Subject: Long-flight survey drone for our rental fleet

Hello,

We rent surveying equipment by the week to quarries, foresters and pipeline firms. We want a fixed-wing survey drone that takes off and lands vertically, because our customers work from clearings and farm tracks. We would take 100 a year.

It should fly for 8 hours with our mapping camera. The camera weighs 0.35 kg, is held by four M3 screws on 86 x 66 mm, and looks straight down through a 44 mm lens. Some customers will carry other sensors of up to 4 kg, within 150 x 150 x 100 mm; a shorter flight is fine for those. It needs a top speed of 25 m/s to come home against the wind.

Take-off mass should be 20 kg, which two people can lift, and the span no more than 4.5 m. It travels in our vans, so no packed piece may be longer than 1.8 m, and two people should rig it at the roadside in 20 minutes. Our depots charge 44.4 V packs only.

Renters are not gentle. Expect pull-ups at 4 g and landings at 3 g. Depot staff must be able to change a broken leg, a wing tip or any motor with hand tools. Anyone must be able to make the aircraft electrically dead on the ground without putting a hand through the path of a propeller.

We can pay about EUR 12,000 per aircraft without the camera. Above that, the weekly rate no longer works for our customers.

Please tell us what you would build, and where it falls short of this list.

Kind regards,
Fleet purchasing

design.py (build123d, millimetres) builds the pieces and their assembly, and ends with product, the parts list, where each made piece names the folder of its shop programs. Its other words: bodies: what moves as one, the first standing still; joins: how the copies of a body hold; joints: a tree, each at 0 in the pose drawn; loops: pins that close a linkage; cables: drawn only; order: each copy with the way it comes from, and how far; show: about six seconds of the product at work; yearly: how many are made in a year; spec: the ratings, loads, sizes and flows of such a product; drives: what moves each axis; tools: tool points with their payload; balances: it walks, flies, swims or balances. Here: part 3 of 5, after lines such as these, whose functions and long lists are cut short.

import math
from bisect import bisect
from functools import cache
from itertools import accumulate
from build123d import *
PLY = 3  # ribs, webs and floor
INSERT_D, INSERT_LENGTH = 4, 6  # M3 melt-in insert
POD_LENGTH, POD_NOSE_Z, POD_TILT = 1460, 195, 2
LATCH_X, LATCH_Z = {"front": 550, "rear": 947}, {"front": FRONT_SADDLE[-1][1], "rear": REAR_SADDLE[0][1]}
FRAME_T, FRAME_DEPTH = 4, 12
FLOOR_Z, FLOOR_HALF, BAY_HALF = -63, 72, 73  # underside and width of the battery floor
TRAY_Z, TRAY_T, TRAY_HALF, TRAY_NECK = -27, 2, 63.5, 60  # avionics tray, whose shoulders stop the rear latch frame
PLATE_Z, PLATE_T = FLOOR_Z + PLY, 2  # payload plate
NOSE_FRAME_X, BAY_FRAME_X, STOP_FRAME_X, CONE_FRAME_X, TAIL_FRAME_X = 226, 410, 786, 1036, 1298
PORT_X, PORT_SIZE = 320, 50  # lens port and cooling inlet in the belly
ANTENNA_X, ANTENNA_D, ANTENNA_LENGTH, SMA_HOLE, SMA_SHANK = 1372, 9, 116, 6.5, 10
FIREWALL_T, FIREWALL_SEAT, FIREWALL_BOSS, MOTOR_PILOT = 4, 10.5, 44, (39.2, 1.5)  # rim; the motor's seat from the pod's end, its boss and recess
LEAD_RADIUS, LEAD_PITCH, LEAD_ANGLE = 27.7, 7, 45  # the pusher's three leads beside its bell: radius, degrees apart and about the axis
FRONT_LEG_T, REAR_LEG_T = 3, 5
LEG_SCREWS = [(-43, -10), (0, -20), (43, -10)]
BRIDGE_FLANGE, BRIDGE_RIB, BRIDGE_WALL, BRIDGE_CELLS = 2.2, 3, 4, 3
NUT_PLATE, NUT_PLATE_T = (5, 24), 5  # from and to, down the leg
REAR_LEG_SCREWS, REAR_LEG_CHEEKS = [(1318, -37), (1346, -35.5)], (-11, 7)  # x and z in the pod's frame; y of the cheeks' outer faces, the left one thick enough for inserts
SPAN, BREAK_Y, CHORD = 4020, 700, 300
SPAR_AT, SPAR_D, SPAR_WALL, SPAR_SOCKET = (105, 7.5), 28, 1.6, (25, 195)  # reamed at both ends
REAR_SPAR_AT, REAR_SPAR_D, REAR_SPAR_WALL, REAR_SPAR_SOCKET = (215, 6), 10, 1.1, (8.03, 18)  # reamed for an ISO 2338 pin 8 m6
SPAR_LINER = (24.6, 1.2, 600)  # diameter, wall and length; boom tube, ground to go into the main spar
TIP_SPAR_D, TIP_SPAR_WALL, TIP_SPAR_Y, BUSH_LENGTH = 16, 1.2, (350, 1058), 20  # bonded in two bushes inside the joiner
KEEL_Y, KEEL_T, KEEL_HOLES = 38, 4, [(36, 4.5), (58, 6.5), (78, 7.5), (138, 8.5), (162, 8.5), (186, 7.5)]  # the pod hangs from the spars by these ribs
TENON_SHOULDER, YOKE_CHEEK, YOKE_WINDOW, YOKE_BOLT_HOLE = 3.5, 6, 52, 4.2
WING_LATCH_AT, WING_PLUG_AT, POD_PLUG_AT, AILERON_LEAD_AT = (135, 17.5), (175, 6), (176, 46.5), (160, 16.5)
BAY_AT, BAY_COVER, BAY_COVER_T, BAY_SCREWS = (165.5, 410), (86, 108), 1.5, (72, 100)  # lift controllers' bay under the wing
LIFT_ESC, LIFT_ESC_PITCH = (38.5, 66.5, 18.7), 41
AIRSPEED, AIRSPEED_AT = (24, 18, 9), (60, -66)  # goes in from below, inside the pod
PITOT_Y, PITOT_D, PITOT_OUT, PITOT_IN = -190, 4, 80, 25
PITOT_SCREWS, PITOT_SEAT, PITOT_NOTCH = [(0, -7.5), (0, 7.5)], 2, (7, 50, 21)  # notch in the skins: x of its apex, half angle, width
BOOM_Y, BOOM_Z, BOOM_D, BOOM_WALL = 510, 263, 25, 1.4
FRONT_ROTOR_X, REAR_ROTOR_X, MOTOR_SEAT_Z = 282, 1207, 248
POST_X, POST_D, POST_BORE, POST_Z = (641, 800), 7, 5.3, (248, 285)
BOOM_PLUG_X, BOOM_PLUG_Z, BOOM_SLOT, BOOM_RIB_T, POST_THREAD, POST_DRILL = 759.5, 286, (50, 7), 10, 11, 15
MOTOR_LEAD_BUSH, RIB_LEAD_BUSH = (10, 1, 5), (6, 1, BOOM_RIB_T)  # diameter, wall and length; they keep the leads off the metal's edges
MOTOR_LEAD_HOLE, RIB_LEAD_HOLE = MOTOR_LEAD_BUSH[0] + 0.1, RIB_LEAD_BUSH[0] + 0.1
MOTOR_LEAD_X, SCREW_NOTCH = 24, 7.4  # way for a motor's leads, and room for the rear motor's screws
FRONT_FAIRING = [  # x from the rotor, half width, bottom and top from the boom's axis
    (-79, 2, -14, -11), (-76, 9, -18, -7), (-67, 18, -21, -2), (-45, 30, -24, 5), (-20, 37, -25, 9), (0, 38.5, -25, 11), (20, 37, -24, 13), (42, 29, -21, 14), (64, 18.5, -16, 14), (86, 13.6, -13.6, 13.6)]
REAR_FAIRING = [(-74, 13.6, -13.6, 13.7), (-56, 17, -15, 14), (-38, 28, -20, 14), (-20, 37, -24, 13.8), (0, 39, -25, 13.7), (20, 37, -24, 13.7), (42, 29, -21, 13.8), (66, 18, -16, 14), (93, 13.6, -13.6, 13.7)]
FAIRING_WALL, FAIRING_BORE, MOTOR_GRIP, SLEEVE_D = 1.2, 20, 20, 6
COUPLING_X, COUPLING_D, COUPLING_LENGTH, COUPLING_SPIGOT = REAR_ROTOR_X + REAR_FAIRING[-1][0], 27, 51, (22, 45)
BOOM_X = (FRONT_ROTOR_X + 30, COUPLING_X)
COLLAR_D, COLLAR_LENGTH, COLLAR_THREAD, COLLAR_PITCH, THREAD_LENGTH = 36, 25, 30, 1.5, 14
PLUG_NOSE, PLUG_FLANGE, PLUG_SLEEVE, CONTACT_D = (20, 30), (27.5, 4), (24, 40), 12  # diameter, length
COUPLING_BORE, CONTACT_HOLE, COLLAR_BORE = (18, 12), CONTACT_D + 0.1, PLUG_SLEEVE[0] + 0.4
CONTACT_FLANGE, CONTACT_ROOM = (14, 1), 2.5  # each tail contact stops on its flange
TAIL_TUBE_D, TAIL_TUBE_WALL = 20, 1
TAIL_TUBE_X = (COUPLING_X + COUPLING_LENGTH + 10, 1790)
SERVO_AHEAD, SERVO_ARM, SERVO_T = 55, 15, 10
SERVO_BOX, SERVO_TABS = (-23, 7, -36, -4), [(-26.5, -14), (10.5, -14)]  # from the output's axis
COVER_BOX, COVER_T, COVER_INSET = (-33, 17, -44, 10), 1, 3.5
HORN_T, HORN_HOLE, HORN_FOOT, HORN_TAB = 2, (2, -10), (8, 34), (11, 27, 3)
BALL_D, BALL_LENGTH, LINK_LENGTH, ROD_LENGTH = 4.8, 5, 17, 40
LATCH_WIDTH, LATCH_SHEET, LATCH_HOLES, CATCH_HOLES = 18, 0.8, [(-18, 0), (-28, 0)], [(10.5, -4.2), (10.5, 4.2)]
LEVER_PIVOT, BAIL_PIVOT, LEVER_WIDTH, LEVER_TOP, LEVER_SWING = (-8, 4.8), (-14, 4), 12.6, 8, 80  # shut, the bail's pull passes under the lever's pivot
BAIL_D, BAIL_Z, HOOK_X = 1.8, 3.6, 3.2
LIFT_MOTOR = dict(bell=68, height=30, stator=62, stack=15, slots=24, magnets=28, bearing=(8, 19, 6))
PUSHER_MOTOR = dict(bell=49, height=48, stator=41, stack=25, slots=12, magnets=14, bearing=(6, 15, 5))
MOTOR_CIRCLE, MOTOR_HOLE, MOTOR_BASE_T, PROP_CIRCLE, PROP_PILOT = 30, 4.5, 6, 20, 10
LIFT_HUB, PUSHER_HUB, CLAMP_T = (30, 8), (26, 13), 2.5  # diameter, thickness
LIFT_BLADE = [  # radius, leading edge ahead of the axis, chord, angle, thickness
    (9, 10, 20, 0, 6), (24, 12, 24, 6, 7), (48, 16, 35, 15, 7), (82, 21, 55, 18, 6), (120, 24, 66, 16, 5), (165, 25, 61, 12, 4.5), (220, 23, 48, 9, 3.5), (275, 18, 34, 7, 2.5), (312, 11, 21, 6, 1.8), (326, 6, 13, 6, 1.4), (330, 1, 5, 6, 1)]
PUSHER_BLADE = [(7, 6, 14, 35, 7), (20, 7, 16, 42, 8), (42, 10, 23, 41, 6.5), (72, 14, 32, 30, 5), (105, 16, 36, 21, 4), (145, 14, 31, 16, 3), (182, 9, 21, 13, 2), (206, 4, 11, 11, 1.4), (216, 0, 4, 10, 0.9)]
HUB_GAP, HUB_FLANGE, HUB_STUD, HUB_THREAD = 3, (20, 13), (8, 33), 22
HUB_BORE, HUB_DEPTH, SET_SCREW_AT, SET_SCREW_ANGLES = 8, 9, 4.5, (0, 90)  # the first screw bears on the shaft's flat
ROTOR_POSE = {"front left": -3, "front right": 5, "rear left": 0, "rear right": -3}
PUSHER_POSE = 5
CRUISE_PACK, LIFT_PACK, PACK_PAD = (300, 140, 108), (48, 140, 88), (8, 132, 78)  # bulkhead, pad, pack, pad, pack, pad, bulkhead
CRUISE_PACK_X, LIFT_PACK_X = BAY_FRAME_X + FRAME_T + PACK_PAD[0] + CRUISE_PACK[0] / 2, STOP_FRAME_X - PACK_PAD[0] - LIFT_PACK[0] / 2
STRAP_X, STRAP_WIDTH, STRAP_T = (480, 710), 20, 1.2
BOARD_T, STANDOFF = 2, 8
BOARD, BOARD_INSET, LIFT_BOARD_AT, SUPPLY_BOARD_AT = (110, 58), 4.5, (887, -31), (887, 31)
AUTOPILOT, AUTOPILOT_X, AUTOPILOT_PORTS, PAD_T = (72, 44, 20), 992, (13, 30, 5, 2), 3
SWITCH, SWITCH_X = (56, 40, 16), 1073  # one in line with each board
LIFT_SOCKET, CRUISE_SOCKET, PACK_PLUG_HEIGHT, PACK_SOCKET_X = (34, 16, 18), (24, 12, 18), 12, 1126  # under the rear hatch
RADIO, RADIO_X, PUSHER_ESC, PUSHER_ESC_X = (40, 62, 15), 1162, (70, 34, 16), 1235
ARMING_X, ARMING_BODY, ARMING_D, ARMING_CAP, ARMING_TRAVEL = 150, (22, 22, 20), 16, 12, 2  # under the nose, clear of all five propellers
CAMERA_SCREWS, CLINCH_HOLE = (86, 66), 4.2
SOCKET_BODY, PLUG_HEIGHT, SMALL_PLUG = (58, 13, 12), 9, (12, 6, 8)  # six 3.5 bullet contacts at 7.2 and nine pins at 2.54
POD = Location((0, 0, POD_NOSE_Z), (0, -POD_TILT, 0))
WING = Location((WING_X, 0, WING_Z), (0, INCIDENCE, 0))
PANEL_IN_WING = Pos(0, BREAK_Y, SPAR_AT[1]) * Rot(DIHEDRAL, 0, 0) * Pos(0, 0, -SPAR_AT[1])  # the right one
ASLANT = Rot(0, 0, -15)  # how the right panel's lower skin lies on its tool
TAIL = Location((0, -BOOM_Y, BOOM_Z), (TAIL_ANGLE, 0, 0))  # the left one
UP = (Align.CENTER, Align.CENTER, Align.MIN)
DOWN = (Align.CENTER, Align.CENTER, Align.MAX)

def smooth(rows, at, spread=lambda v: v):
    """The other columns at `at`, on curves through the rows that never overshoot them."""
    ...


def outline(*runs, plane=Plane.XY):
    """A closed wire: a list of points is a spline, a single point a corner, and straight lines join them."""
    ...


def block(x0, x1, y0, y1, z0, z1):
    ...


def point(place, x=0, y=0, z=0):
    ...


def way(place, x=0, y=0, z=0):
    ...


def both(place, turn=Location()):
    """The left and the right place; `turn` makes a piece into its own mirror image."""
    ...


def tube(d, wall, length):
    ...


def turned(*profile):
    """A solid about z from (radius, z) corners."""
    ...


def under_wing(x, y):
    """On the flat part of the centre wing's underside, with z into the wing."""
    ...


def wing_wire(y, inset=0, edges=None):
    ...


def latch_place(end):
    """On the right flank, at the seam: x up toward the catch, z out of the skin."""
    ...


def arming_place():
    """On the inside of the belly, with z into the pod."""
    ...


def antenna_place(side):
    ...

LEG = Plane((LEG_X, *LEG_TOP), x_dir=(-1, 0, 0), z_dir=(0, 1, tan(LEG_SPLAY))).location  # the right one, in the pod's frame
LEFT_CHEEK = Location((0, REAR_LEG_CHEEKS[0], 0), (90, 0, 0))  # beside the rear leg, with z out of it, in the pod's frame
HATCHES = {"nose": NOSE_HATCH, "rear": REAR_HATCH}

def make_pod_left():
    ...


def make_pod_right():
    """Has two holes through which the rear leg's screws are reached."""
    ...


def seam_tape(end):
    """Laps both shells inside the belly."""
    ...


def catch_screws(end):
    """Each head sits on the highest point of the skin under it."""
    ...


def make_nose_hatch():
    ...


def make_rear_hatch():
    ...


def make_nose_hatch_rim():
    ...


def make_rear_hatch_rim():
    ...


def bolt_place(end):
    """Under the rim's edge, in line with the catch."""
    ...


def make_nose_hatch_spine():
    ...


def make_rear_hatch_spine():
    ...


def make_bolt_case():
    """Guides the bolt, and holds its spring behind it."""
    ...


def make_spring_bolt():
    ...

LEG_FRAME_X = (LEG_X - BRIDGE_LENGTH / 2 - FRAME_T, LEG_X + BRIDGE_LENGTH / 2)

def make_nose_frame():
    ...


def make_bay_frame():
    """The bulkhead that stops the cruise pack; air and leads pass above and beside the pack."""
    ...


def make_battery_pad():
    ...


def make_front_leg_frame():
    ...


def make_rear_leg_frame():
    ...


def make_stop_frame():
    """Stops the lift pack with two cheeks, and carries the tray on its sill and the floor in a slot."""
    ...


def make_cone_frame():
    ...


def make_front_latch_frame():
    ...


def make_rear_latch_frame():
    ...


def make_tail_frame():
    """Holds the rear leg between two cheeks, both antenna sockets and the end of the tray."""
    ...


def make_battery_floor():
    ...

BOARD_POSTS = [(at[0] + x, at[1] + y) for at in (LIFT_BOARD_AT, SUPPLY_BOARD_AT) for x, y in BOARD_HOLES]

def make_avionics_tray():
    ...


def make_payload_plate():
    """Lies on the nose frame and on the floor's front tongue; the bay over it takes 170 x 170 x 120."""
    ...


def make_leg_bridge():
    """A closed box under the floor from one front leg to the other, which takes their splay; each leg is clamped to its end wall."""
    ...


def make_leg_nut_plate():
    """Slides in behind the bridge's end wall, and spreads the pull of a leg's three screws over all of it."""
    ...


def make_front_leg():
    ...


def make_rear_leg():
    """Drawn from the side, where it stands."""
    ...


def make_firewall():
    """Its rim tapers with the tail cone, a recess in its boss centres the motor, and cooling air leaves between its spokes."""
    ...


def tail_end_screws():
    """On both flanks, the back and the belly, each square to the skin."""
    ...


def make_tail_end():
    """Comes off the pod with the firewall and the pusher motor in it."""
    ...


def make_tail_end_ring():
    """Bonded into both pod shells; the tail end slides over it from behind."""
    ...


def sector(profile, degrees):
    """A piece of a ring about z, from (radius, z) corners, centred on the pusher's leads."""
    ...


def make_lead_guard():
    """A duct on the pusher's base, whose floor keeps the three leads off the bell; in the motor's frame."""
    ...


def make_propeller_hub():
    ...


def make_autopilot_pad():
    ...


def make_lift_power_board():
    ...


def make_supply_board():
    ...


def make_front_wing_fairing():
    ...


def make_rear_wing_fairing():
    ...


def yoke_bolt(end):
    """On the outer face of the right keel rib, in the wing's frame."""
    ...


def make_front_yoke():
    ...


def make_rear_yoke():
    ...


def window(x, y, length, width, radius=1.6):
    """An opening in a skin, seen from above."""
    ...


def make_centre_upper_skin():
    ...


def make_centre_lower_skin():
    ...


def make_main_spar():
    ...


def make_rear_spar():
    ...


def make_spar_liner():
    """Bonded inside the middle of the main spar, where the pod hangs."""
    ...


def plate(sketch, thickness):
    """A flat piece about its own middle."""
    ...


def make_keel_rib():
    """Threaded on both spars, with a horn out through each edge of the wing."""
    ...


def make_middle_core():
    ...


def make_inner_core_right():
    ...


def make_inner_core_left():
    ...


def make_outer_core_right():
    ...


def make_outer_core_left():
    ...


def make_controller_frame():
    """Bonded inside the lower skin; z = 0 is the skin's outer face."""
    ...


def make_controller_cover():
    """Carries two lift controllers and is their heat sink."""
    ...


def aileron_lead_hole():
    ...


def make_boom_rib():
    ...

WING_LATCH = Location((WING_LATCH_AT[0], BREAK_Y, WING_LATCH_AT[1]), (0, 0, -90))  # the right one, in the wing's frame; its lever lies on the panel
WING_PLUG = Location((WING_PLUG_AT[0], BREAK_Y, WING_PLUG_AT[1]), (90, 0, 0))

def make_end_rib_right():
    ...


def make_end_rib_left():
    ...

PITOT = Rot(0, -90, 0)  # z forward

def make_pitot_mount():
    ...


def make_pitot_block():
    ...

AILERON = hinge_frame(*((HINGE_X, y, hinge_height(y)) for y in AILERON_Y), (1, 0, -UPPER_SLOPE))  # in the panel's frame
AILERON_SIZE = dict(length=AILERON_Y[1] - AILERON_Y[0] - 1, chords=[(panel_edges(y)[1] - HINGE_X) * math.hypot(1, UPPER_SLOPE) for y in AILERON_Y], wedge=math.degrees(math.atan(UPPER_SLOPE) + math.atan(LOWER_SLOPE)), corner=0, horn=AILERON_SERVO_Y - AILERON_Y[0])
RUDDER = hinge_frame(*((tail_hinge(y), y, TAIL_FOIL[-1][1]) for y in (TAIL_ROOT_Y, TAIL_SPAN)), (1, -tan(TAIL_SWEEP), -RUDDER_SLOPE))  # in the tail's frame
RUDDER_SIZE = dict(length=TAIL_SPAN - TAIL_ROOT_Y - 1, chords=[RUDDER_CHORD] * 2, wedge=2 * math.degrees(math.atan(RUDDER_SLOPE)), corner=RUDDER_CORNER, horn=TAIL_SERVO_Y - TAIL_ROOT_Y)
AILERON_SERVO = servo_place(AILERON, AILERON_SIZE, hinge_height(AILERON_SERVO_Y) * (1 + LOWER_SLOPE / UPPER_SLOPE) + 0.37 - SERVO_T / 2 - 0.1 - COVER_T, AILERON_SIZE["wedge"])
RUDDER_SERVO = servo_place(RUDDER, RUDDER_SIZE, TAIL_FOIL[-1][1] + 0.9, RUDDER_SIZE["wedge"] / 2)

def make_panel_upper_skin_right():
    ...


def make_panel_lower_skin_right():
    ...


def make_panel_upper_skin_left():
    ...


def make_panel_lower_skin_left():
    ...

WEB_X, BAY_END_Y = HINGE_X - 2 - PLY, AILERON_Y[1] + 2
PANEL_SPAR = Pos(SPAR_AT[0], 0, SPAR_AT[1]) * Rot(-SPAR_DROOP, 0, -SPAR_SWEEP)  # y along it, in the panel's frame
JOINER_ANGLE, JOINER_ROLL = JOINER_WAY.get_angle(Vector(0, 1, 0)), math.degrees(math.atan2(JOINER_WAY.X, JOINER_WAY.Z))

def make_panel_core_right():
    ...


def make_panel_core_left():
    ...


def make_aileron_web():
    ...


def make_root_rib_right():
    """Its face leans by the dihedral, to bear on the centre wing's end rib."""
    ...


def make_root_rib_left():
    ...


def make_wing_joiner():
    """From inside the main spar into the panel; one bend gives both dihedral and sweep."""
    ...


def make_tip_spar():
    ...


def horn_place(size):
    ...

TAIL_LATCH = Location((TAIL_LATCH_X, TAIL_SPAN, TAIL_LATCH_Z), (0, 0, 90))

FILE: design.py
def fairing_loft(rows, inset=0, span=None, count=18):
    x0, x1 = span or (rows[0][0], rows[-1][0])
    sections = []
    for k in range(count + 1):
        x = x0 + (x1 - x0) * (1 - math.cos(k * math.pi / count) * 0.7 - (1 - 2 * k / count) * 0.3) / 2
        half, low, high = smooth(rows, x)
        ring = [Vector(x, (half - inset) * math.sin(t), (low + high) / 2 - ((high - low) / 2 - inset) * math.cos(t)) for t in (j * math.tau / 16 for j in range(16))]
        sections.append(Wire([Edge.make_spline(ring, periodic=True, parameters=list(range(17)))]))
    return Solid.make_loft(sections)


def motor_fairing(rows, start, room, lead_x):
    """About the rotor's axis, from the boom's: the boom runs aft from `start`, the fairing is hollow over `room`, and the leads go down at `lead_x`."""
    seat = MOTOR_SEAT_Z - BOOM_Z
    with BuildPart() as hollow:
        add(fairing_loft(rows, FAIRING_WALL, room))
        add(block(-100, 100, -50, 50, -40, seat + 3), mode=Mode.SUBTRACT)
        with PolarLocations(MOTOR_CIRCLE / 2, 4, 45):
            Cylinder(5.8, 60, mode=Mode.SUBTRACT)
        if start > room[0]:  # the boom's end stops in a socket
            with Locations(Location((start - 2, 0, 0), (0, 90, 0))):
                Cylinder(BOOM_D / 2 + 2, 100, align=UP, mode=Mode.SUBTRACT)
    with BuildPart() as fairing:
        add(fairing_loft(rows))
        add(hollow.part, mode=Mode.SUBTRACT)
        with Locations((0, 0, seat)):
            Cylinder(LIFT_MOTOR["bell"] / 2 + 1.2, 20, align=DOWN, mode=Mode.SUBTRACT)
            with Locations((0, 23), (0, -23)):  # vents over the motor
                Cylinder(4, 8, mode=Mode.SUBTRACT)
            with PolarLocations(MOTOR_CIRCLE / 2, 4, 45):
                Cylinder(SLEEVE_D / 2 + 0.1, 40, align=UP, mode=Mode.SUBTRACT)
                with Locations((0, 0, MOTOR_GRIP)):
                    Cylinder(4.2, 20, align=UP, mode=Mode.SUBTRACT)
        with Locations(Location((start, 0, 0), (0, 90, 0))):
            Cylinder(BOOM_D / 2 + 0.1, 200, align=UP, mode=Mode.SUBTRACT)
            Cylinder(FAIRING_BORE / 2, 5, mode=Mode.SUBTRACT)
        with Locations((lead_x, 0, seat - 1)):  # way for the phase leads
            Cylinder(MOTOR_LEAD_HOLE / 2 + 0.4, 6, align=UP, mode=Mode.SUBTRACT)
    return fairing.part


def make_front_motor_fairing():
    return motor_fairing(FRONT_FAIRING, BOOM_X[0] - FRONT_ROTOR_X, (-68, 56), MOTOR_LEAD_X)


def make_rear_motor_fairing():
    return motor_fairing(REAR_FAIRING, -100, (-46, 56), -MOTOR_LEAD_X)


def coupling_profile():
    (spigot, reach), (nose, depth), r, end, crest = COUPLING_SPIGOT, PLUG_NOSE, COUPLING_D / 2, COUPLING_LENGTH, COLLAR_THREAD / 2
    bore, floor = COUPLING_BORE
    outside = [(spigot / 2 - 0.8, -reach), (spigot / 2, -reach + 0.8), (spigot / 2, 0), (r, 0), (r, end - THREAD_LENGTH - 1.5), (crest, end - THREAD_LENGTH), (crest, end - 1), (crest - 1, end)]
    inside = [(nose / 2 + 0.5, end), (nose / 2, end - 0.5), (nose / 2, end - depth - CONTACT_ROOM), (CONTACT_HOLE / 2, end - depth - CONTACT_ROOM), (CONTACT_HOLE / 2, floor), (bore / 2, floor), (bore / 2, -reach)]
    return outside, inside


def make_coupling_socket():
    outside, inside = coupling_profile()
    return turned(*outside, *inside)


def plug_profile():
    (nose, depth), (flange, thick), (sleeve, length) = PLUG_NOSE, PLUG_FLANGE, PLUG_SLEEVE
    r, floor, end = nose / 2 - 0.025, TAIL_TUBE_X[0] - COUPLING_X - COUPLING_LENGTH, thick + length
    outside = [(r - 1, -depth), (r, -depth + 1), (r, 0), (flange / 2, 0), (flange / 2, thick), (sleeve / 2, thick), (sleeve / 2, end - 0.5), (sleeve / 2 - 0.5, end)]
    inside = [(TAIL_TUBE_D / 2 + 0.55, end), (TAIL_TUBE_D / 2 + 0.05, end - 0.5), (TAIL_TUBE_D / 2 + 0.05, floor), (CONTACT_HOLE / 2, floor), (CONTACT_HOLE / 2, -depth)]
    return outside, inside


def make_coupling_plug():
    outside, inside = plug_profile()
    return turned(*outside, *inside)


COLLAR_LIP, COLLAR_RELIEF, COLLAR_HOLE, COLLAR_SCREW = 5, 4.15, 3, 2.5


def make_collar():
    """z = 0 is the face that draws the plug's flange in."""
    r, mouth, thread, bore = COLLAR_D / 2, COLLAR_LIP - COLLAR_LENGTH, COLLAR_THREAD / 2, COLLAR_BORE / 2
    with BuildPart() as collar:
        add(turned((thread, mouth), (r - 1, mouth), (r, mouth + 1), (r, COLLAR_LIP - 2), (r - 2, COLLAR_LIP), (bore, COLLAR_LIP), (bore, 0), (thread + 0.2, 0), (thread + 0.2, -COLLAR_RELIEF), (thread, -COLLAR_RELIEF)))
        with PolarLocations(r, 4, 45):  # for a hook spanner
            with Locations(Location((0, 0, -COLLAR_RELIEF / 2), (0, 90, 0))):
                Cylinder(COLLAR_HOLE / 2, 8, mode=Mode.SUBTRACT)
        with Locations(Location((r, 0, -COLLAR_RELIEF / 2), (0, 90, 0))):  # a set screw locks it on the plug's flange
            Cylinder(COLLAR_SCREW / 2, 8, mode=Mode.SUBTRACT)
    return collar.part


# ---------------------------------------------------------------- bought units


def motor_base(m, lug=False):
    _, outside, width = m["bearing"]
    top = m["height"] - 4
    with BuildPart() as base:
        Cylinder(m["stator"] / 2 - 1, MOTOR_BASE_T, align=UP)
        with PolarLocations(m["stator"] / 2, 4):
            Cylinder(m["stator"] * 0.16, 20, mode=Mode.SUBTRACT)
        Cylinder(outside / 2 + 1.5, top, align=UP)
        if lug:  # the leads leave here
            add(sector([(MOTOR_CIRCLE / 2 + 3, 2), (LEAD_RADIUS + 0.6, 2), (LEAD_RADIUS + 0.6, MOTOR_BASE_T), (MOTOR_CIRCLE / 2 + 3, MOTOR_BASE_T)], 3.3 * LEAD_PITCH - 0.4))
        with PolarLocations(MOTOR_CIRCLE / 2, 4, 45):
            Cylinder(2, 2 * MOTOR_BASE_T, mode=Mode.SUBTRACT)
        Cylinder(outside / 2 - 1.2, 3 * top, mode=Mode.SUBTRACT)
        with Locations((0, 0, (2 + width) / 2), (0, 0, top + (2 - width) / 2)):
            Cylinder(outside / 2, 2 + width, mode=Mode.SUBTRACT)
    return base.part


def motor_stator(m):
    r, hub, middle = m["stator"] / 2, m["bearing"][1] / 2 + 1.5, (MOTOR_BASE_T + m["height"] - 3.5) / 2
    coil = r * 0.3
    with BuildPart() as stator:
        with Locations((0, 0, middle)):
            Cylinder(r - coil - 1, m["stack"])
            Cylinder(hub, m["stack"], mode=Mode.SUBTRACT)
            with PolarLocations(r - coil / 2 - 1.5, m["slots"]):
                Box(coil, (r - coil - 1.5) * math.tau / m["slots"] - 0.5, m["stack"] + 4)  # coil
            with PolarLocations(r - 1, m["slots"]):
                Box(1.6, (r - 2) * math.tau / m["slots"] - 1.5, m["stack"])  # pole shoe
    return stator.part


def motor_bell(m, lift):
    r, top, shaft = m["bell"] / 2, m["height"], m["bearing"][0]
    magnet, middle = m["stator"] / 2 + 0.4, (MOTOR_BASE_T + top - 3.5) / 2
    with BuildPart() as bell:
        add(turned((r - 1.2, MOTOR_BASE_T + 0.5), (r, MOTOR_BASE_T + 0.5), (r, top - 2), (r - 2, top), (0, top), (0, 0.5), (shaft / 2 + 1.2, 0.5), (shaft / 2 + 1.2, 1.9), (shaft / 2 - 0.02, 1.9), (shaft / 2 - 0.02, top - 3.9), (shaft / 2 + 1.2, top - 3.9), (shaft / 2 + 1.2, top - 3.5), (r - 1.2, top - 3.5)))
        with PolarLocations((magnet + r - 1) / 2, m["magnets"]):
            with Locations((0, 0, middle)):
                Box(r - 1 - magnet, magnet * math.tau / m["magnets"] - 2, m["stack"])
        with Locations((0, 0, top)):
            with PolarLocations(r * 0.66, 6):
                Cylinder(r * 0.18, 7.2, mode=Mode.SUBTRACT)
            if lift:
                Cylinder(PROP_PILOT / 2, 4, align=UP)
                with PolarLocations(PROP_CIRCLE / 2, 4, 45):
                    Cylinder(1.5, 7, mode=Mode.SUBTRACT)
        if not lift:  # the shaft goes back through the base, and has a flat
            reach = FIREWALL_SEAT + HUB_GAP + HUB_BORE
            with Locations((0, 0, 1)):
                Cylinder(shaft / 2 - 0.01, reach + 1, align=DOWN)
            add(block(shaft / 2 - 0.5, shaft, -shaft, shaft, -reach - 1, -reach + HUB_BORE), mode=Mode.SUBTRACT)
    return bell.part


def motor_bearing(m):
    bore, outside, width = m["bearing"]
    a, b, c, d = (bore / 2 + (outside - bore) / 2 * f for f in (0, 0.3, 0.75, 1))
    return turned((a, 0), (b, 0), (b, 0.4), (c, 0.4), (c, 0), (d, 0), (d, width), (c, width), (c, width - 0.4), (b, width - 0.4), (b, width), (a, width))


def propeller(rows, hub, hand, low=0):
    """Thrust is along +z; hand 1 turns anticlockwise seen from there. Beyond the hub the blades drop by `low`, clear of the motor."""
    sections, root, tip = [], rows[0][0], rows[-1][0]
    for k in range(25):
        radius = root + (tip - root) * math.sin(k / 24 * math.radians(80)) / math.sin(math.radians(80))
        ahead, chord, angle, thick = smooth(rows, radius)
        shape = [(1, 0.06), (0.75, 0.5), (0.45, 0.82), (0.18, 0.72), (0.04, 0.36), (0, 0), (0.04, -0.18), (0.18, -0.22), (0.45, -0.14), (0.75, -0.08), (1, -0.06)]
        place = Location((radius, 0, -low * min(radius / hub[0], 1)), (angle, 0, 0))
        points = [point(place, 0, ahead - u * chord, (v - 0.3) * thick) for u, v in shape]
        curve = Edge.make_spline(points, parameters=[0, 2.5, 5.5, 8.2, 9.8, 10.6, 11.3, 12.7, 15.4, 18.4, 20.9])
        sections.append(Wire([curve, Edge.make_line(curve @ 1, curve @ 0)]))
    with BuildPart() as prop:
        with PolarLocations(0, 2):
            add(Solid.make_loft(sections))
        Cylinder(hub[0] / 2, hub[1])
        if hand < 0:
            mirror(about=Plane.XZ, mode=Mode.REPLACE)
    return prop.part


def lift_propeller(hand):
    with BuildPart() as prop:
        add(propeller(LIFT_BLADE, LIFT_HUB, hand, low=0.7))
        Cylinder(PROP_PILOT / 2 + 0.05, 20, mode=Mode.SUBTRACT)
        with PolarLocations(PROP_CIRCLE / 2, 4, 45):
            Cylinder(1.6, 20, mode=Mode.SUBTRACT)
    return prop.part

def make_pusher_propeller():
    with BuildPart() as prop:
        add(propeller(PUSHER_BLADE, PUSHER_HUB, 1))
        Cylinder(HUB_STUD[0] / 2 + 0.05, 20, mode=Mode.SUBTRACT)
    return prop.part


def make_propeller_clamp():
    with BuildSketch() as clamp:
        Circle(LIFT_HUB[0] / 2)
        Circle(3, mode=Mode.SUBTRACT)
        with PolarLocations(PROP_CIRCLE / 2, 4, 45):
            Circle(1.7, mode=Mode.SUBTRACT)
    return plate(clamp.sketch, CLAMP_T)


def case(size, radius=3):
    with BuildPart() as part:
        Box(*size, align=UP)
        fillet(part.edges().filter_by(Axis.Z), radius)
        chamfer(part.edges().group_by(Axis.Z)[-1], min(radius / 3, 1))
    return part.part


def make_pusher_controller():
    length, _, height = PUSHER_ESC
    with BuildPart() as esc:
        add(case(PUSHER_ESC, 2))
        with Locations((0, 0, height)):
            with GridLocations(1, 4, 1, 7):
                Box(length + 2, 2, 8, mode=Mode.SUBTRACT)
    return esc.part


def make_autopilot():
    with BuildPart() as pilot:
        add(case(AUTOPILOT, 4))
        with Locations((0, 0, AUTOPILOT[2])):
            with GridLocations(*AUTOPILOT_PORTS):
                Box(10.5, 4.5, 8, mode=Mode.SUBTRACT)  # keyed sockets
    return pilot.part


def make_satellite_receiver():
    with BuildPart() as puck:
        Cylinder(22, 14, align=UP)
        fillet(puck.edges().group_by(Axis.Z)[-1], 4)
    return puck.part


def make_arming_button():
    with BuildPart() as button:
        add(case(ARMING_BODY, 2))
        Cylinder(ARMING_D / 2, 3, align=DOWN)
        with Locations((0, 0, 4 + ARMING_TRAVEL)):
            Cylinder(ARMING_CAP / 2 + 0.1, 20, align=DOWN, mode=Mode.SUBTRACT)
            Cylinder(ARMING_CAP / 2 + 1.1, 1 + ARMING_TRAVEL, align=DOWN, mode=Mode.SUBTRACT)
    return button.part


def make_arming_cap():
    r = ARMING_CAP / 2
    return turned((0, -3.5 - ARMING_TRAVEL), (r - 0.5, -3.5 - ARMING_TRAVEL), (r, -3 - ARMING_TRAVEL), (r, 3), (r + 1, 3), (r + 1, 4), (0, 4))


def make_airspeed_sensor():
    """z = 0 is the face of its flange."""
    with BuildPart() as sensor:
        add(case(AIRSPEED, 2))
        with BuildSketch():
            RectangleRounded(AIRSPEED[0] + 10, AIRSPEED[1] + 8, 2)
        extrude(amount=-1.2)
    return sensor.part


def make_camera():
    """Looks down; z = 0 is the face of its flange."""
    with BuildPart() as camera:
        with BuildSketch():
            RectangleRounded(CAMERA_SCREWS[0] + 10, CAMERA_SCREWS[1] + 10, 5)
            with GridLocations(*CAMERA_SCREWS, 2, 2):
                Circle(1.7, mode=Mode.SUBTRACT)
        extrude(amount=3)
        add(case((72, 62, 56), 6))
        Cylinder(PORT_SIZE / 2 - 3, 20, align=DOWN)
        with Locations((0, 0, -20)):
            Cone(PORT_SIZE / 2 - 6, 12, 3, align=UP, mode=Mode.SUBTRACT)
    return camera.part


def pack(size):
    with BuildPart() as part:
        Box(*size, align=UP)
        fillet(part.edges().filter_by(Axis.X).group_by(Axis.Z)[-1], 4)
    return part.part


def strap(size):
    """Round a pack and the floor under it."""
    with BuildPart() as part:
        with BuildSketch(Plane.YZ):
            for grow, mode in ((STRAP_T, Mode.ADD), (0, Mode.SUBTRACT)):
                with Locations((0, (size[2] - PLY) / 2)):
                    RectangleRounded(size[1] + 2 * grow, size[2] + PLY + 2 * grow, 0.05 + grow, mode=mode)
        extrude(amount=STRAP_WIDTH / 2, both=True)
    return part.part


def keyed(length, width):
    """A plug's tongue: one corner is cut off."""
    return Face(outline((-length / 2, -width / 2), (length / 2, -width / 2), (length / 2, width / 2), (-length / 2 + width / 2, width / 2), (-length / 2, 0)))


def power_socket(size):
    """Its mouth is at z = 0, with a lead-in; the plug's barb latches in a window of one wall."""
    length, width, _ = size
    with BuildPart() as socket:
        Box(*size, align=UP)
        chamfer(socket.edges().filter_by(Axis.Y).group_by(Axis.Z)[-1], 3)
        extrude(keyed(length - 5.8, width - 3.8), amount=8, dir=(0, 0, 1), mode=Mode.SUBTRACT)
        chamfer(socket.faces().sort_by(Axis.Z)[0].inner_wires()[0].edges(), 0.6)
        add(block(-4.2, 4.2, -width, 0, 2.9, 6.2), mode=Mode.SUBTRACT)
    return socket.part


def power_plug(size, height):
    """For a socket of `size`."""
    length, width, _ = size
    side = 2 - width / 2
    with BuildPart() as plug:
        extrude(window(0, 0, length - 2, width - 1, 3), amount=height, dir=(0, 0, -1))
        extrude(keyed(length - 6, width - 4), amount=7, dir=(0, 0, 1))
        chamfer(plug.edges().group_by(Axis.Z)[-1], 0.6)
        with BuildSketch(Plane.YZ):
            Polygon((side, 6), (side - 0.5, 3.6), (side - 0.5, 3), (side, 3), align=None)
        extrude(amount=4, both=True)
    return plug.part


def make_servo_socket():
    with BuildPart() as socket:
        Box(*SMALL_PLUG, align=UP)
        Box(9.2, 3.2, 10, mode=Mode.SUBTRACT)
    return socket.part


def make_servo_plug():
    with BuildPart() as plug:
        Box(*SMALL_PLUG, align=DOWN)
        Box(9, 3, 4.5, align=UP)
        chamfer(plug.edges().group_by(Axis.Z)[-1], 0.5)
    return plug.part


def make_tail_socket():
    """Its three poles are rings, so that it mates at any angle."""
    flange, thick = CONTACT_FLANGE
    return turned((0, -12), (CONTACT_D / 2, -12), (CONTACT_D / 2, -thick), (flange / 2, -thick), (flange / 2, 0), (4.6, 0), (4.1, -0.5), (4.1, -6), (0, -6))


def make_tail_plug():
    flange, thick = CONTACT_FLANGE
    face = CONTACT_ROOM - thick
    return turned((0, -5.5), (3.5, -5.5), (4, -5), (4, face - thick), (flange / 2, face - thick), (flange / 2, face), (CONTACT_D / 2, face), (CONTACT_D / 2, 12), (0, 12))


def make_antenna_socket():
    with BuildPart() as socket:
        with BuildSketch():
            RegularPolygon(4, 6, major_radius=False)
        extrude(amount=2.5)
        with Locations((0, 0, -SMA_SHANK)):
            Cylinder(6.35 / 2, SMA_SHANK + 8, align=UP)  # SMA, 1/4-36
    return socket.part


def make_antenna():
    r = ANTENNA_D / 2
    with BuildPart() as rod:
        add(turned((6.35 / 2, 0), (r, 0), (r, 24), (r - 0.5, 25), (r - 0.8, ANTENNA_LENGTH), (0, ANTENNA_LENGTH), (0, 5), (6.35 / 2, 5)))
        fillet(rod.edges().group_by(Axis.Z)[-1], 1.5)
    return rod.part


def make_pitot_tube():
    r = PITOT_D / 2
    return turned((0.6, -PITOT_IN), (r, -PITOT_IN), (r, PITOT_OUT - 3), (r - 1, PITOT_OUT), (0.6, PITOT_OUT))


def make_servo_case():
    x0, x1, y0, y1 = SERVO_BOX
    with BuildPart() as servo:
        add(block(x0, x1, y0, y1, -SERVO_T / 2, SERVO_T / 2))
        chamfer(servo.edges().filter_by(Axis.Y), 0.8)
        with Locations(*SERVO_TABS):
            Box(7.2, 6, 1.2)
            Cylinder(1.2, 2, mode=Mode.SUBTRACT)
        with Locations(Location((0, y1, 0), (90, 0, 0))):
            Cylinder(2.53, 8, align=UP, mode=Mode.SUBTRACT)
    return servo.part


def make_servo_output():
    """The splined shaft with its arm."""
    with BuildPart() as output:
        with BuildSketch(Plane.XZ):
            Circle(3.5)
            with Locations((0, -SERVO_ARM)):
                Circle(2.6)
            make_hull()
            with Locations((0, -SERVO_ARM)):
                Circle(1.05, mode=Mode.SUBTRACT)
        extrude(amount=HORN_T / 2, both=True)
        with Locations(Rot(90, 0, 0)):
            Cylinder(2.5, 7.9 - SERVO_BOX[3], align=UP)
    return output.part


def make_link_ball():
    with BuildPart() as ball:
        Sphere(BALL_D / 2)
        Cylinder(1.75, BALL_LENGTH)
        Cylinder(1.02, 2 * BALL_LENGTH, mode=Mode.SUBTRACT)
    return ball.part


def make_link_socket():
    with BuildPart() as link:
        Cylinder(3.7, 2.8)
        with Locations(Location((4.5, 0, 0), (0, 90, 0))):
            Cylinder(2, LINK_LENGTH - 4.5, align=UP)
        with Locations((3.5, 0, 0)):
            Box(4, 3, 2.4)
        with Locations(Location((5.5, 0, 0), (0, 90, 0))):
            Cylinder(1, LINK_LENGTH, align=UP, mode=Mode.SUBTRACT)
        Sphere(BALL_D / 2 + 0.03, mode=Mode.SUBTRACT)
    return link.part


def crosswise(at):
    """On one of a latch's pivots."""
    return Location((at[0], 0, at[1]), (90, 0, 0))


def make_toggle_latch():
    """The base: two ears with the lever's pin, and a tab on which the shut lever stops."""
    t, half, ear = LATCH_SHEET, LEVER_WIDTH / 2 - LATCH_SHEET - 0.2, LEVER_TOP - LATCH_SHEET - LEVER_PIVOT[1] - 0.2
    with BuildPart() as base:
        with BuildSketch(Plane.XZ):
            with Locations(LEVER_PIVOT):
                Circle(ear)
                Rectangle(2 * ear, LEVER_PIVOT[1], align=(Align.CENTER, Align.MAX))
        extrude(amount=half, both=True)
        add(block(-20, 0, t - half, half - t, t, 10), mode=Mode.SUBTRACT)
        add([block(-33, LEVER_PIVOT[0], -half, half, 0, t), block(-33, t - 33, -3, 3, 0, LEVER_TOP - t)])
        with Locations(crosswise(LEVER_PIVOT)):
            Cylinder(1, LEVER_WIDTH + 1)
        with Locations(*LATCH_HOLES):
            Cylinder(1.6, 4, mode=Mode.SUBTRACT)
    return base.part


def make_latch_lever():
    """A channel with a finger tab, and a window over each screw."""
    t, half, top = LATCH_SHEET, LEVER_WIDTH / 2, LEVER_TOP
    with BuildPart() as lever:
        with BuildSketch(Plane.XZ):
            for at, radius in ((LEVER_PIVOT, top - LEVER_PIVOT[1]), (BAIL_PIVOT, 2.4), ((-33, top - t), t)):
                with Locations(at):
                    Circle(radius)
            make_hull()
        extrude(amount=half, both=True)
        add([block(-40, 0, t - half, half - t, 0, top - t), block(LEVER_PIVOT[0], 0, t - half, half - t, 0, 10)], mode=Mode.SUBTRACT)
        with BuildSketch(Plane.XZ):
            Polygon((-32, top - t), (-34, top - t), (-39, top + 0.7), (-39, top + 1.5), (-34, top), (-32, top), align=None)
        extrude(amount=half, both=True)
        for at, d in ((LEVER_PIVOT, 2), (BAIL_PIVOT, BAIL_D)):
            with Locations(crosswise(at)):
                Cylinder(d / 2 + 0.03, 20, mode=Mode.SUBTRACT)
        with Locations(*LATCH_HOLES):
            Cylinder(3.2, 20, mode=Mode.SUBTRACT)
    return lever.part


def make_latch_bail():
    half, inner, bar = LATCH_WIDTH / 2 - BAIL_D / 2, LEVER_WIDTH / 2 - LATCH_SHEET - 0.5, (HOOK_X + BAIL_D / 2, BAIL_Z)
    corners = [(BAIL_PIVOT, inner), (BAIL_PIVOT, half), (bar, half), (bar, -half), (BAIL_PIVOT, -half), (BAIL_PIVOT, -inner)]
    with BuildPart() as bail:
        with BuildLine() as path:
            FilletPolyline(*((x, y, z) for (x, z), y in corners), radius=1.5)
        with BuildSketch(Plane((BAIL_PIVOT[0], inner, BAIL_PIVOT[1]), z_dir=(0, 1, 0))):
            Circle(BAIL_D / 2)
        sweep(path=path.line)
    return bail.part


def make_latch_catch():
    t, top = LATCH_SHEET, BAIL_Z + BAIL_D / 2 + 0.05
    with BuildPart() as catch:
        extrude(window((HOOK_X + 14) / 2 - t / 2, 0, 14 - HOOK_X + t, 15, 1.5), amount=t, dir=(0, 0, 1))
        with BuildSketch(Plane.XZ):
            Polygon((HOOK_X - t, t), (HOOK_X, t), (HOOK_X, top), (HOOK_X + 1.8, top), (HOOK_X + 1.8, top + t), (HOOK_X, top + t), (HOOK_X - t, top), align=None)
        extrude(amount=4.5, both=True)
        add(block(HOOK_X, 7.4, -4.5, 4.5, t, BAIL_Z - BAIL_D / 2 - 0.05))
        with Locations(*CATCH_HOLES):
            Cylinder(1.6, 4, mode=Mode.SUBTRACT)
    return catch.part


THUMB_SCREW = 45


def make_thumb_screw():
    with BuildPart() as knob:
        add(turned((0, -THUMB_SCREW), (2, -THUMB_SCREW), (2.5, 0.5 - THUMB_SCREW), (2.5, 0), (6, 0), (6, 2), (10, 2), (11, 3), (11, 7), (10, 8), (0, 8)))
        with PolarLocations(11.6, 16):
            Cylinder(1.2, 20, mode=Mode.SUBTRACT)
    return knob.part


def screw(d, length, head, height, socket=None):
    """The head bears on z = 0. A socket cap screw has `socket`, the others a domed head."""
    with BuildPart() as part:
        crown = (head / 2 - 0.2, height) if socket else (head * 0.28, height)
        add(turned((0, -length), (d * 0.38, -length), (d / 2, d * 0.12 - length), (d / 2, 0), (head / 2, 0), (head / 2, height - 0.2 if socket else height * 0.2), *([] if socket else [(head * 0.43, height * 0.65)]), crown, (0, height)))
        with BuildSketch(Plane.XY.offset(height)):
            RegularPolygon((socket or d * 0.62) / 2, 6, major_radius=False)
        extrude(amount=-height * 0.55, mode=Mode.SUBTRACT)
    return part.part


def tapping_screw(length):
    with BuildPart() as part:
        add(turned((0, -length), (0.2, -length), (1.1, 1.76 - length), (1.1, 0), (2.1, 0), (2.1, 1.06), (1.4, 1.83), (0, 1.83)))
        with Locations((0, 0, 1.83)):
            Box(2.2, 0.5, 1.8, mode=Mode.SUBTRACT)
            Box(0.5, 2.2, 1.8, mode=Mode.SUBTRACT)
    return part.part


def nut(d, flats, height, collar=0):
    with BuildPart() as part:
        with BuildSketch():
            RegularPolygon(flats / 2, 6, major_radius=False)
        extrude(amount=height)
        if collar:
            Cylinder(flats * 0.47, height + collar, align=UP)
        Cylinder(d / 2, 3 * (height + collar), mode=Mode.SUBTRACT)
    return part.part


def pin(d, length):
    return turned((0, 0), (d * 0.4, 0), (d / 2, d * 0.1), (d / 2, length - d * 0.1), (d * 0.4, length), (0, length))


def make_clinch_nut():
    return turned((1.5, -0.9), (CLINCH_HOLE / 2, -0.9), (CLINCH_HOLE / 2, 0), (3.15, 0), (3.15, 1.5), (1.5, 1.5))


def make_insert():
    return turned((1.5, -INSERT_LENGTH), (INSERT_D / 2, -INSERT_LENGTH), (INSERT_D / 2, 0), (1.5, 0))


def set_screw(d, length):
    with BuildPart() as part:
        add(turned((0, -length), (d * 0.39, -length), (d / 2, d * 0.12 - length), (d / 2, 0), (0, 0)))
        with BuildSketch():
            RegularPolygon(d / 4, 6, major_radius=False)
        extrude(amount=-0.39 * length, mode=Mode.SUBTRACT)
    return part.part


def make_pushrod():
    return turned((0, -ROD_LENGTH), (0.75, -ROD_LENGTH), (1, 0.25 - ROD_LENGTH), (1, 0), (0, 0))


# ---------------------------------------------------------------- places; of each pair, the left copy comes first

ALONG_X, ALONG_Y, ON_EDGE, OVER, ABOUT = Rot(0, 90, 0), Rot(-90, 0, 0), Rot(90, 0, 0), Rot(180, 0, 0), Rot(0, 0, 180)
SIDES, ENDS = ("left", "right"), ("front", "rear")


def spread(frames, spots, turn=Location()):
    """The spots of each frame: those on the left, then those on the right."""
    return [both(frame * spot, turn)[side] for frame in frames for side in (0, 1) for spot in spots]


def spots(points, z=0, turn=Location()):
    return [Pos(x, y, z) * turn for x, y in points]


def circle(diameter, z=0, turn=Location()):
    return [Pos(spot.position) * Pos(0, 0, z) * turn for spot in PolarLocations(diameter / 2, 4, 45).local_locations]


def station(x):
    return POD * Plane.YZ.offset(x).location


RIGHT_PANEL, RIGHT_LEG = WING * PANEL_IN_WING, POD * LEG
PANELS, TAILS = both(RIGHT_PANEL), both(TAIL)
TRAY, PAYLOAD = POD * Pos(0, 0, TRAY_Z + TRAY_T), POD * Pos(PORT_X, 0, PLATE_Z + PLATE_T)
CAMERA_SPOTS = [(spot.position.X, spot.position.Y) for spot in GridLocations(*CAMERA_SCREWS, 2, 2).local_locations]
LIFT_BOARD_PLACE, SUPPLY_BOARD_PLACE = (TRAY * Pos(*at, STANDOFF) * ABOUT for at in (LIFT_BOARD_AT, SUPPLY_BOARD_AT))
RAIL_Y = (LIFT_BOARD_AT[1], SUPPLY_BOARD_AT[1])
PACK_PLUGS = [TRAY * Pos(PACK_SOCKET_X, y, size[2]) * OVER * Rot(0, 0, 90) for y, size in zip(RAIL_Y, (LIFT_SOCKET, CRUISE_SOCKET))]
PACK_PADS = [station(x) * Pos(0, FLOOR_Z + PLY + 2 + PACK_PAD[2] / 2) for x in (BAY_FRAME_X + FRAME_T, LIFT_PACK_X - LIFT_PACK[0] / 2 - PACK_PAD[0], STOP_FRAME_X - PACK_PAD[0])]
ARMING, BOLTS = POD * arming_place(), [POD * bolt_place(end) for end in HATCHES]
FLOOR = POD * Pos(0, 0, FLOOR_Z + PLY)
RECEIVER = POD * Pos(LATCH_X["front"] + 26, 0, LATCH_Z["front"] + 2)
ANTENNAS = [POD * antenna_place(side) for side in (1, -1)]

BOOM = Pos(0, BOOM_Y, BOOM_Z)
COUPLING = BOOM * Pos(COUPLING_X, 0, 0) * ALONG_X
CONTACTS = COUPLING * Pos(0, 0, COUPLING_LENGTH - PLUG_NOSE[1] - CONTACT_ROOM + CONTACT_FLANGE[1])
ROTORS = {f"{end} {side}": Pos(x, s * BOOM_Y, MOTOR_SEAT_Z) for end, x in zip(ENDS, (FRONT_ROTOR_X, REAR_ROTOR_X)) for side, s in zip(SIDES, (-1, 1))}
MOTORS = [place * OVER for place in ROTORS.values()]
BELLS = [place * Rot(0, 0, ROTOR_POSE[name]) * OVER for name, place in ROTORS.items()]
PROPELLERS = [bell * Pos(0, 0, LIFT_MOTOR["height"] + LIFT_HUB[1] / 2) * OVER for bell in BELLS]
PUSHER = station(POD_LENGTH - FIREWALL_SEAT) * OVER
PUSHER_BELL = PUSHER * Rot(0, 0, PUSHER_POSE + 90)
HUB = PUSHER_BELL * OVER * Pos(0, 0, FIREWALL_SEAT + HUB_GAP)
HUB_SCREWS = [HUB * Rot(0, 0, angle) * Pos(PUSHER_MOTOR["bearing"][0] / 2 - flat + 6, 0, SET_SCREW_AT) * ALONG_X for angle, flat in zip(SET_SCREW_ANGLES, (0.5, 0))]
HUB_FACE = HUB * Pos(0, 0, HUB_FLANGE[1] + PUSHER_HUB[1])


def bearing_spots(m):
    return [Pos(0, 0, 2), Pos(0, 0, m["height"] - 4 - m["bearing"][2])]


POD_PLUG = WING * Pos(under_wing(*POD_PLUG_AT).position) * Pos(0, 0, -0.6)
BOOM_PLUG = Pos(BOOM_PLUG_X, BOOM_Y, BOOM_PLUG_Z)
AIRSPEED_PLACE, BAY = WING * Pos(*AIRSPEED_AT, wing_wire(0).bounding_box().min.Z - 0.03), WING * under_wing(*BAY_AT)
YOKE_BOLTS = spread([WING * yoke_bolt(end) for end in ENDS], [Pos()])
POST_SPOTS = [Pos(x, 0, 0) for x in POST_X]
LIFT_ESC_SPOTS = [Pos(aft * LIFT_ESC_PITCH / 2, 0, BAY_COVER_T) for aft in (-1, 1)]
POD_LATCHES = [POD * latch_place(end) for end in ENDS]
LATCHES = [*spread([*POD_LATCHES, WING * WING_LATCH], [Pos()]), TAIL * TAIL_LATCH]

HINGES, SURFACES = [RIGHT_PANEL * AILERON, TAIL * RUDDER], [AILERON_SIZE, RUDDER_SIZE]
SERVOS = [RIGHT_PANEL * AILERON_SERVO, TAIL * RUDDER_SERVO]
HORNS = [hinge * horn_place(size) for hinge, size in zip(HINGES, SURFACES)]
BALL_OUT = (HORN_T + BALL_LENGTH) / 2
ARM_BALLS = [servo * Pos(0, BALL_OUT, -SERVO_ARM) * ALONG_Y for servo in SERVOS]
HORN_BALLS = [horn * Pos(HORN_HOLE[0], BALL_OUT, HORN_HOLE[1]) * ALONG_Y for horn in HORNS]


def toward(ball, other):
    """On a ball, with x toward the other one."""
    run = (other.position - ball.position).normalized()
    return Plane(ball.position, x_dir=run, z_dir=run.cross(way(ball, z=1)).cross(run)).location


def linkages(spot=Pos()):
    """On the arm's ball and on the horn's, surface by surface."""
    return [both(toward(*ends) * spot)[side] for pair in zip(ARM_BALLS, HORN_BALLS) for side in (0, 1) for ends in (pair, pair[::-1])]


def on_balls(spot=Pos()):
    return [both(ball * spot)[side] for pair in zip(ARM_BALLS, HORN_BALLS) for side in (0, 1) for ball in pair]


RODS = [toward(a, b) * Pos(((b.position - a.position).length + ROD_LENGTH) / 2, 0, 0) * ALONG_X for a, b in zip(ARM_BALLS, HORN_BALLS)]
COVER_Z = -SERVO_T / 2 - 0.1 - COVER_T


def on_spar(y):
    return PANEL_SPAR * Pos(0, y, 0) * ALONG_Y


if __name__ == "__main__":
    tapping, dowel, tail_dowel, insert, short_screw = tapping_screw(6.5), pin(8, 30), pin(4, 20), make_insert(), screw(3, 6, 5.7, 1.65)
    lift_bearing, pusher_bearing, clockwise, anticlockwise = motor_bearing(LIFT_MOTOR), motor_bearing(PUSHER_MOTOR), lift_propeller(-1), lift_propeller(1)

    def each(piece, places):
        return [place * piece for place in places]

    assembly = Compound(children=[
        FLOOR * Pos(0, 0, -PLY) * make_battery_floor(),  # Battery floor-1
        POD * make_pod_left(),  # Left pod shell-1
        POD * make_pod_right(),  # Right pod shell-1
        POD * seam_tape("front"),  # Front seam tape-1
        POD * seam_tape("rear"),  # Rear seam tape-1
        POD * make_nose_hatch(),  # Nose hatch-1
        POD * make_rear_hatch(),  # Rear hatch-1
        POD * make_nose_hatch_rim(),  # Nose hatch rim-1
        POD * make_rear_hatch_rim(),  # Rear hatch rim-1
        POD * make_nose_hatch_spine(),  # Nose hatch spine-1
        POD * make_rear_hatch_spine(),  # Rear hatch spine-1
        *each(make_bolt_case(), BOLTS),  # Bolt case
        *each(make_spring_bolt(), BOLTS),  # Spring bolt
        *each(tapping, [POD * seat for end in HATCHES for seat in catch_screws(end)]),  # Hatch screw
        station(NOSE_FRAME_X) * make_nose_frame(),  # Nose frame-1
        station(BAY_FRAME_X) * make_bay_frame(),  # Bay frame-1
        station(LEG_FRAME_X[0]) * make_front_leg_frame(),  # Front leg frame-1
        station(LEG_FRAME_X[1]) * make_rear_leg_frame(),  # Rear leg frame-1
        station(STOP_FRAME_X) * make_stop_frame(),  # Stop frame-1
        station(CONE_FRAME_X) * make_cone_frame(),  # Cone frame-1
        POD * make_front_latch_frame(),  # Front latch frame-1
        POD * make_rear_latch_frame(),  # Rear latch frame-1
        POD * make_tail_frame(),  # Tail frame-1
        TRAY * Pos(0, 0, -TRAY_T) * make_avionics_tray(),  # Avionics tray-1
        POD * Pos(0, 0, PLATE_Z) * make_payload_plate(),  # Payload plate-1
        *each(make_clinch_nut(), [PAYLOAD * spot for spot in spots(CAMERA_SPOTS, -PLATE_T, OVER)]),  # Clinch nut
        PAYLOAD * make_camera(),  # Survey camera-1
        *each(screw(3, 8, 5.5, 3, 2.5), [PAYLOAD * spot for spot in spots(CAMERA_SPOTS, 3)]),  # Camera screw
        POD * make_leg_bridge(),  # Leg bridge-1
        *each(make_leg_nut_plate(), both(RIGHT_LEG * Pos(0, 0, -BRIDGE_WALL - NUT_PLATE_T / 2), OVER)),  # Leg nut plate
        *each(make_front_leg(), both(RIGHT_LEG, OVER * Pos(0, 0, -FRONT_LEG_T))),  # Front leg
        *each(screw(4, 12, 7.6, 2.2), spread([RIGHT_LEG], spots(LEG_SCREWS, FRONT_LEG_T))),  # Leg screw
        Plane.XZ.offset(-REAR_LEG_T / 2).location * make_rear_leg(),  # Rear leg-1
        *each(insert, [POD * LEFT_CHEEK * spot for spot in spots(REAR_LEG_SCREWS)]),  # Rear leg insert
        *each(screw(3, 16, 5.7, 1.65), [POD * LEFT_CHEEK * spot for spot in spots(REAR_LEG_SCREWS, REAR_LEG_CHEEKS[0] - REAR_LEG_CHEEKS[1], OVER)]),  # Rear leg screw
        *each(make_antenna_socket(), ANTENNAS),  # Antenna socket
        *each(make_antenna(), [place * Pos(0, 0, 3.2) for place in ANTENNAS]),  # Antenna
        FLOOR * Pos(CRUISE_PACK_X, 0, 0) * pack(CRUISE_PACK),  # Cruise battery-1
        FLOOR * Pos(LIFT_PACK_X, 0, 0) * pack(LIFT_PACK),  # Lift battery-1
        *each(make_battery_pad(), PACK_PADS),  # Battery pad
        *each(strap(CRUISE_PACK), [FLOOR * Pos(x, 0, 0) for x in STRAP_X]),  # Cruise battery strap
        FLOOR * Pos(LIFT_PACK_X, 0, 0) * strap(LIFT_PACK),  # Lift battery strap-1
        *each(nut(3, 5.5, STANDOFF), [TRAY * spot for spot in spots(BOARD_POSTS)]),  # Standoff
        *each(short_screw, [TRAY * spot for spot in spots(BOARD_POSTS, -TRAY_T, OVER)]),  # Standoff screw
        *each(screw(3, 5, 5.7, 1.65), [TRAY * spot for spot in spots(BOARD_POSTS, STANDOFF + BOARD_T)]),  # Board screw
        LIFT_BOARD_PLACE * make_lift_power_board(),  # Lift power board-1
        SUPPLY_BOARD_PLACE * make_supply_board(),  # Supply board-1
        TRAY * Pos(AUTOPILOT_X, 0, 0) * make_autopilot_pad(),  # Autopilot pad-1
        TRAY * Pos(AUTOPILOT_X, 0, PAD_T) * make_autopilot(),  # Autopilot-1
        TRAY * Pos(RADIO_X, 0, 0) * case(RADIO),  # Radio-1
        *each(case(SWITCH), [TRAY * Pos(SWITCH_X, y, 0) for y in RAIL_Y]),  # Power switch
        PACK_PLUGS[0] * power_socket(LIFT_SOCKET),  # Lift battery socket-1
        PACK_PLUGS[0] * power_plug(LIFT_SOCKET, PACK_PLUG_HEIGHT),  # Lift battery plug-1
        PACK_PLUGS[1] * power_socket(CRUISE_SOCKET),  # Cruise battery socket-1
        PACK_PLUGS[1] * power_plug(CRUISE_SOCKET, PACK_PLUG_HEIGHT),  # Cruise battery plug-1
        ARMING * make_arming_button(),  # Arming button-1
        ARMING * make_arming_cap(),  # Arming button cap-1
        TRAY * Pos(PUSHER_ESC_X, 0, 0) * make_pusher_controller(),  # Pusher controller-1
        POD * make_tail_end(),  # Tail end-1
        POD * make_tail_end_ring(),  # Tail end ring-1
        *each(tapping, [POD * place for place in tail_end_screws()]),  # Tail end screw
        station(POD_LENGTH - FIREWALL_T) * make_firewall(),  # Firewall-1
        PUSHER * motor_base(PUSHER_MOTOR, lug=True),  # Pusher motor base-1
        PUSHER * make_lead_guard(),  # Lead guard-1
        PUSHER * motor_stator(PUSHER_MOTOR),  # Pusher motor stator-1
        *each(pusher_bearing, [PUSHER * spot for spot in bearing_spots(PUSHER_MOTOR)]),  # Pusher motor bearing
        PUSHER_BELL * motor_bell(PUSHER_MOTOR, lift=False),  # Pusher motor bell-1
        *each(screw(4, 16, 7.6, 2.2), [PUSHER * spot for spot in circle(MOTOR_CIRCLE, -FIREWALL_SEAT, OVER)]),  # Pusher motor screw
        HUB * make_propeller_hub(),  # Propeller hub-1
        *each(set_screw(4, 6), HUB_SCREWS),  # Hub set screw
        HUB_FACE * Pos(0, 0, -PUSHER_HUB[1] / 2) * OVER * make_pusher_propeller(),  # Pusher propeller-1
        HUB_FACE * tube(16, 3.8, 1.6),  # Propeller washer-1
        HUB_FACE * Pos(0, 0, 1.6) * nut(8, 13, 6.8, 2.4),  # Propeller nut-1

        WING * make_centre_upper_skin(),  # Centre upper skin-1
        WING * make_centre_lower_skin(),  # Centre lower skin-1
        WING * Pos(SPAR_AT[0], -BREAK_Y, SPAR_AT[1]) * ALONG_Y * make_main_spar(),  # Main spar-1
        WING * Pos(SPAR_AT[0], -SPAR_LINER[2] / 2, SPAR_AT[1]) * ALONG_Y * make_spar_liner(),  # Spar liner-1
        WING * Pos(REAR_SPAR_AT[0], -BREAK_Y, REAR_SPAR_AT[1]) * ALONG_Y * make_rear_spar(),  # Rear spar-1
        *each(make_keel_rib(), both(WING * Pos(0, KEEL_Y, 0) * ON_EDGE, OVER)),  # Keel rib
        WING * make_middle_core(),  # Middle core-1
        WING * make_inner_core_left(),  # Left inner core-1
        WING * make_inner_core_right(),  # Right inner core-1
        WING * make_outer_core_left(),  # Left outer core-1
        WING * make_outer_core_right(),  # Right outer core-1
        *each(make_boom_rib(), both(Pos(0, BOOM_Y, 0) * ON_EDGE, OVER)),  # Boom rib
        *each(tube(*RIB_LEAD_BUSH), both(Pos(0, BOOM_Y, 0) * ON_EDGE * Pos(*aileron_lead_hole(), -BOOM_RIB_T / 2))),  # Rib lead bush
        *each(make_controller_frame(), both(BAY)),  # Controller frame
        *each(make_controller_cover(), both(BAY)),  # Controller cover
        *each(case(LIFT_ESC), spread([BAY], LIFT_ESC_SPOTS)),  # Lift controller
        *each(tapping, spread([BAY], [spot * OVER for spot in GridLocations(*BAY_SCREWS, 2, 2).local_locations])),  # Controller screw
        WING * make_end_rib_left(),  # Left end rib-1
        WING * make_end_rib_right(),  # Right end rib-1
        POD * make_front_yoke(),  # Front yoke-1
        POD * make_rear_yoke(),  # Rear yoke-1
        *each(screw(4, 16, 7, 4, 3), YOKE_BOLTS),  # Yoke bolt
        *each(nut(4, 7, 3.2, 1.8), [bolt * Pos(0, 0, -KEEL_T - YOKE_CHEEK) * OVER for bolt in YOKE_BOLTS]),  # Yoke nut
        POD * make_front_wing_fairing(),  # Front wing fairing-1
        POD * make_rear_wing_fairing(),  # Rear wing fairing-1
        RECEIVER * make_satellite_receiver(),  # Satellite receiver-1
        WING * Pos(0, PITOT_Y, 0) * make_pitot_mount(),  # Pitot mount-1
        WING * Pos(0, PITOT_Y, 0) * make_pitot_block(),  # Pitot block-1
        WING * Pos(0, PITOT_Y, 0) * PITOT * make_pitot_tube(),  # Pitot tube-1
        *each(tapping_screw(9.5), [WING * Pos(0, PITOT_Y, 0) * PITOT * spot for spot in spots(PITOT_SCREWS, 0.5)]),  # Pitot screw
        AIRSPEED_PLACE * make_airspeed_sensor(),  # Airspeed sensor-1
        *each(power_socket(SOCKET_BODY), [*both(POD_PLUG), *both(BOOM_PLUG)]),  # Power socket
        *each(power_plug(SOCKET_BODY, PLUG_HEIGHT), [*both(POD_PLUG), *both(BOOM_PLUG)]),  # Power plug
        *each(make_servo_socket(), both(WING * WING_PLUG)),  # Servo socket
        *each(make_servo_plug(), both(WING * WING_PLUG)),  # Servo plug
        *each(make_toggle_latch(), LATCHES),  # Toggle latch
        *each(make_latch_lever(), LATCHES),  # Latch lever
        *each(make_latch_bail(), LATCHES),  # Latch bail
        *each(make_latch_catch(), LATCHES),  # Latch catch
        *each(insert, [latch * spot for latch in LATCHES for spot in spots(LATCH_HOLES)]),  # Latch insert
        *each(insert, [latch * spot for latch in LATCHES for spot in spots(CATCH_HOLES)]),  # Catch insert
        *each(short_screw, [latch * spot for latch in LATCHES for spot in spots(LATCH_HOLES, LATCH_SHEET)]),  # Latch screw

        *each(short_screw, [latch * spot for latch in LATCHES for spot in spots(CATCH_HOLES, LATCH_SHEET)]),  # Catch screw

        PANELS[0] * make_panel_upper_skin_left(),  # Left panel upper skin-1
        PANELS[1] * make_panel_upper_skin_right(),  # Right panel upper skin-1
        PANELS[0] * ASLANT * make_panel_lower_skin_left(),  # Left panel lower skin-1
        PANELS[1] * ASLANT.inverse() * make_panel_lower_skin_right(),  # Right panel lower skin-1
        PANELS[0] * make_root_rib_left(),  # Left root rib-1
        PANELS[1] * make_root_rib_right(),  # Right root rib-1
        PANELS[0] * make_panel_core_left(),  # Left panel core-1
        PANELS[1] * make_panel_core_right(),  # Right panel core-1
        *each(make_aileron_web(), both(RIGHT_PANEL * Plane.YZ.offset(WEB_X + PLY / 2).location, OVER)),  # Aileron web
        *each(make_wing_joiner(), both(WING * Pos(SPAR_AT[0], BREAK_Y, SPAR_AT[1]) * Rot(0, JOINER_ROLL, 0), ABOUT)),  # Wing joiner
        *each(make_tip_spar(), both(RIGHT_PANEL * on_spar(TIP_SPAR_Y[0]))),  # Tip spar
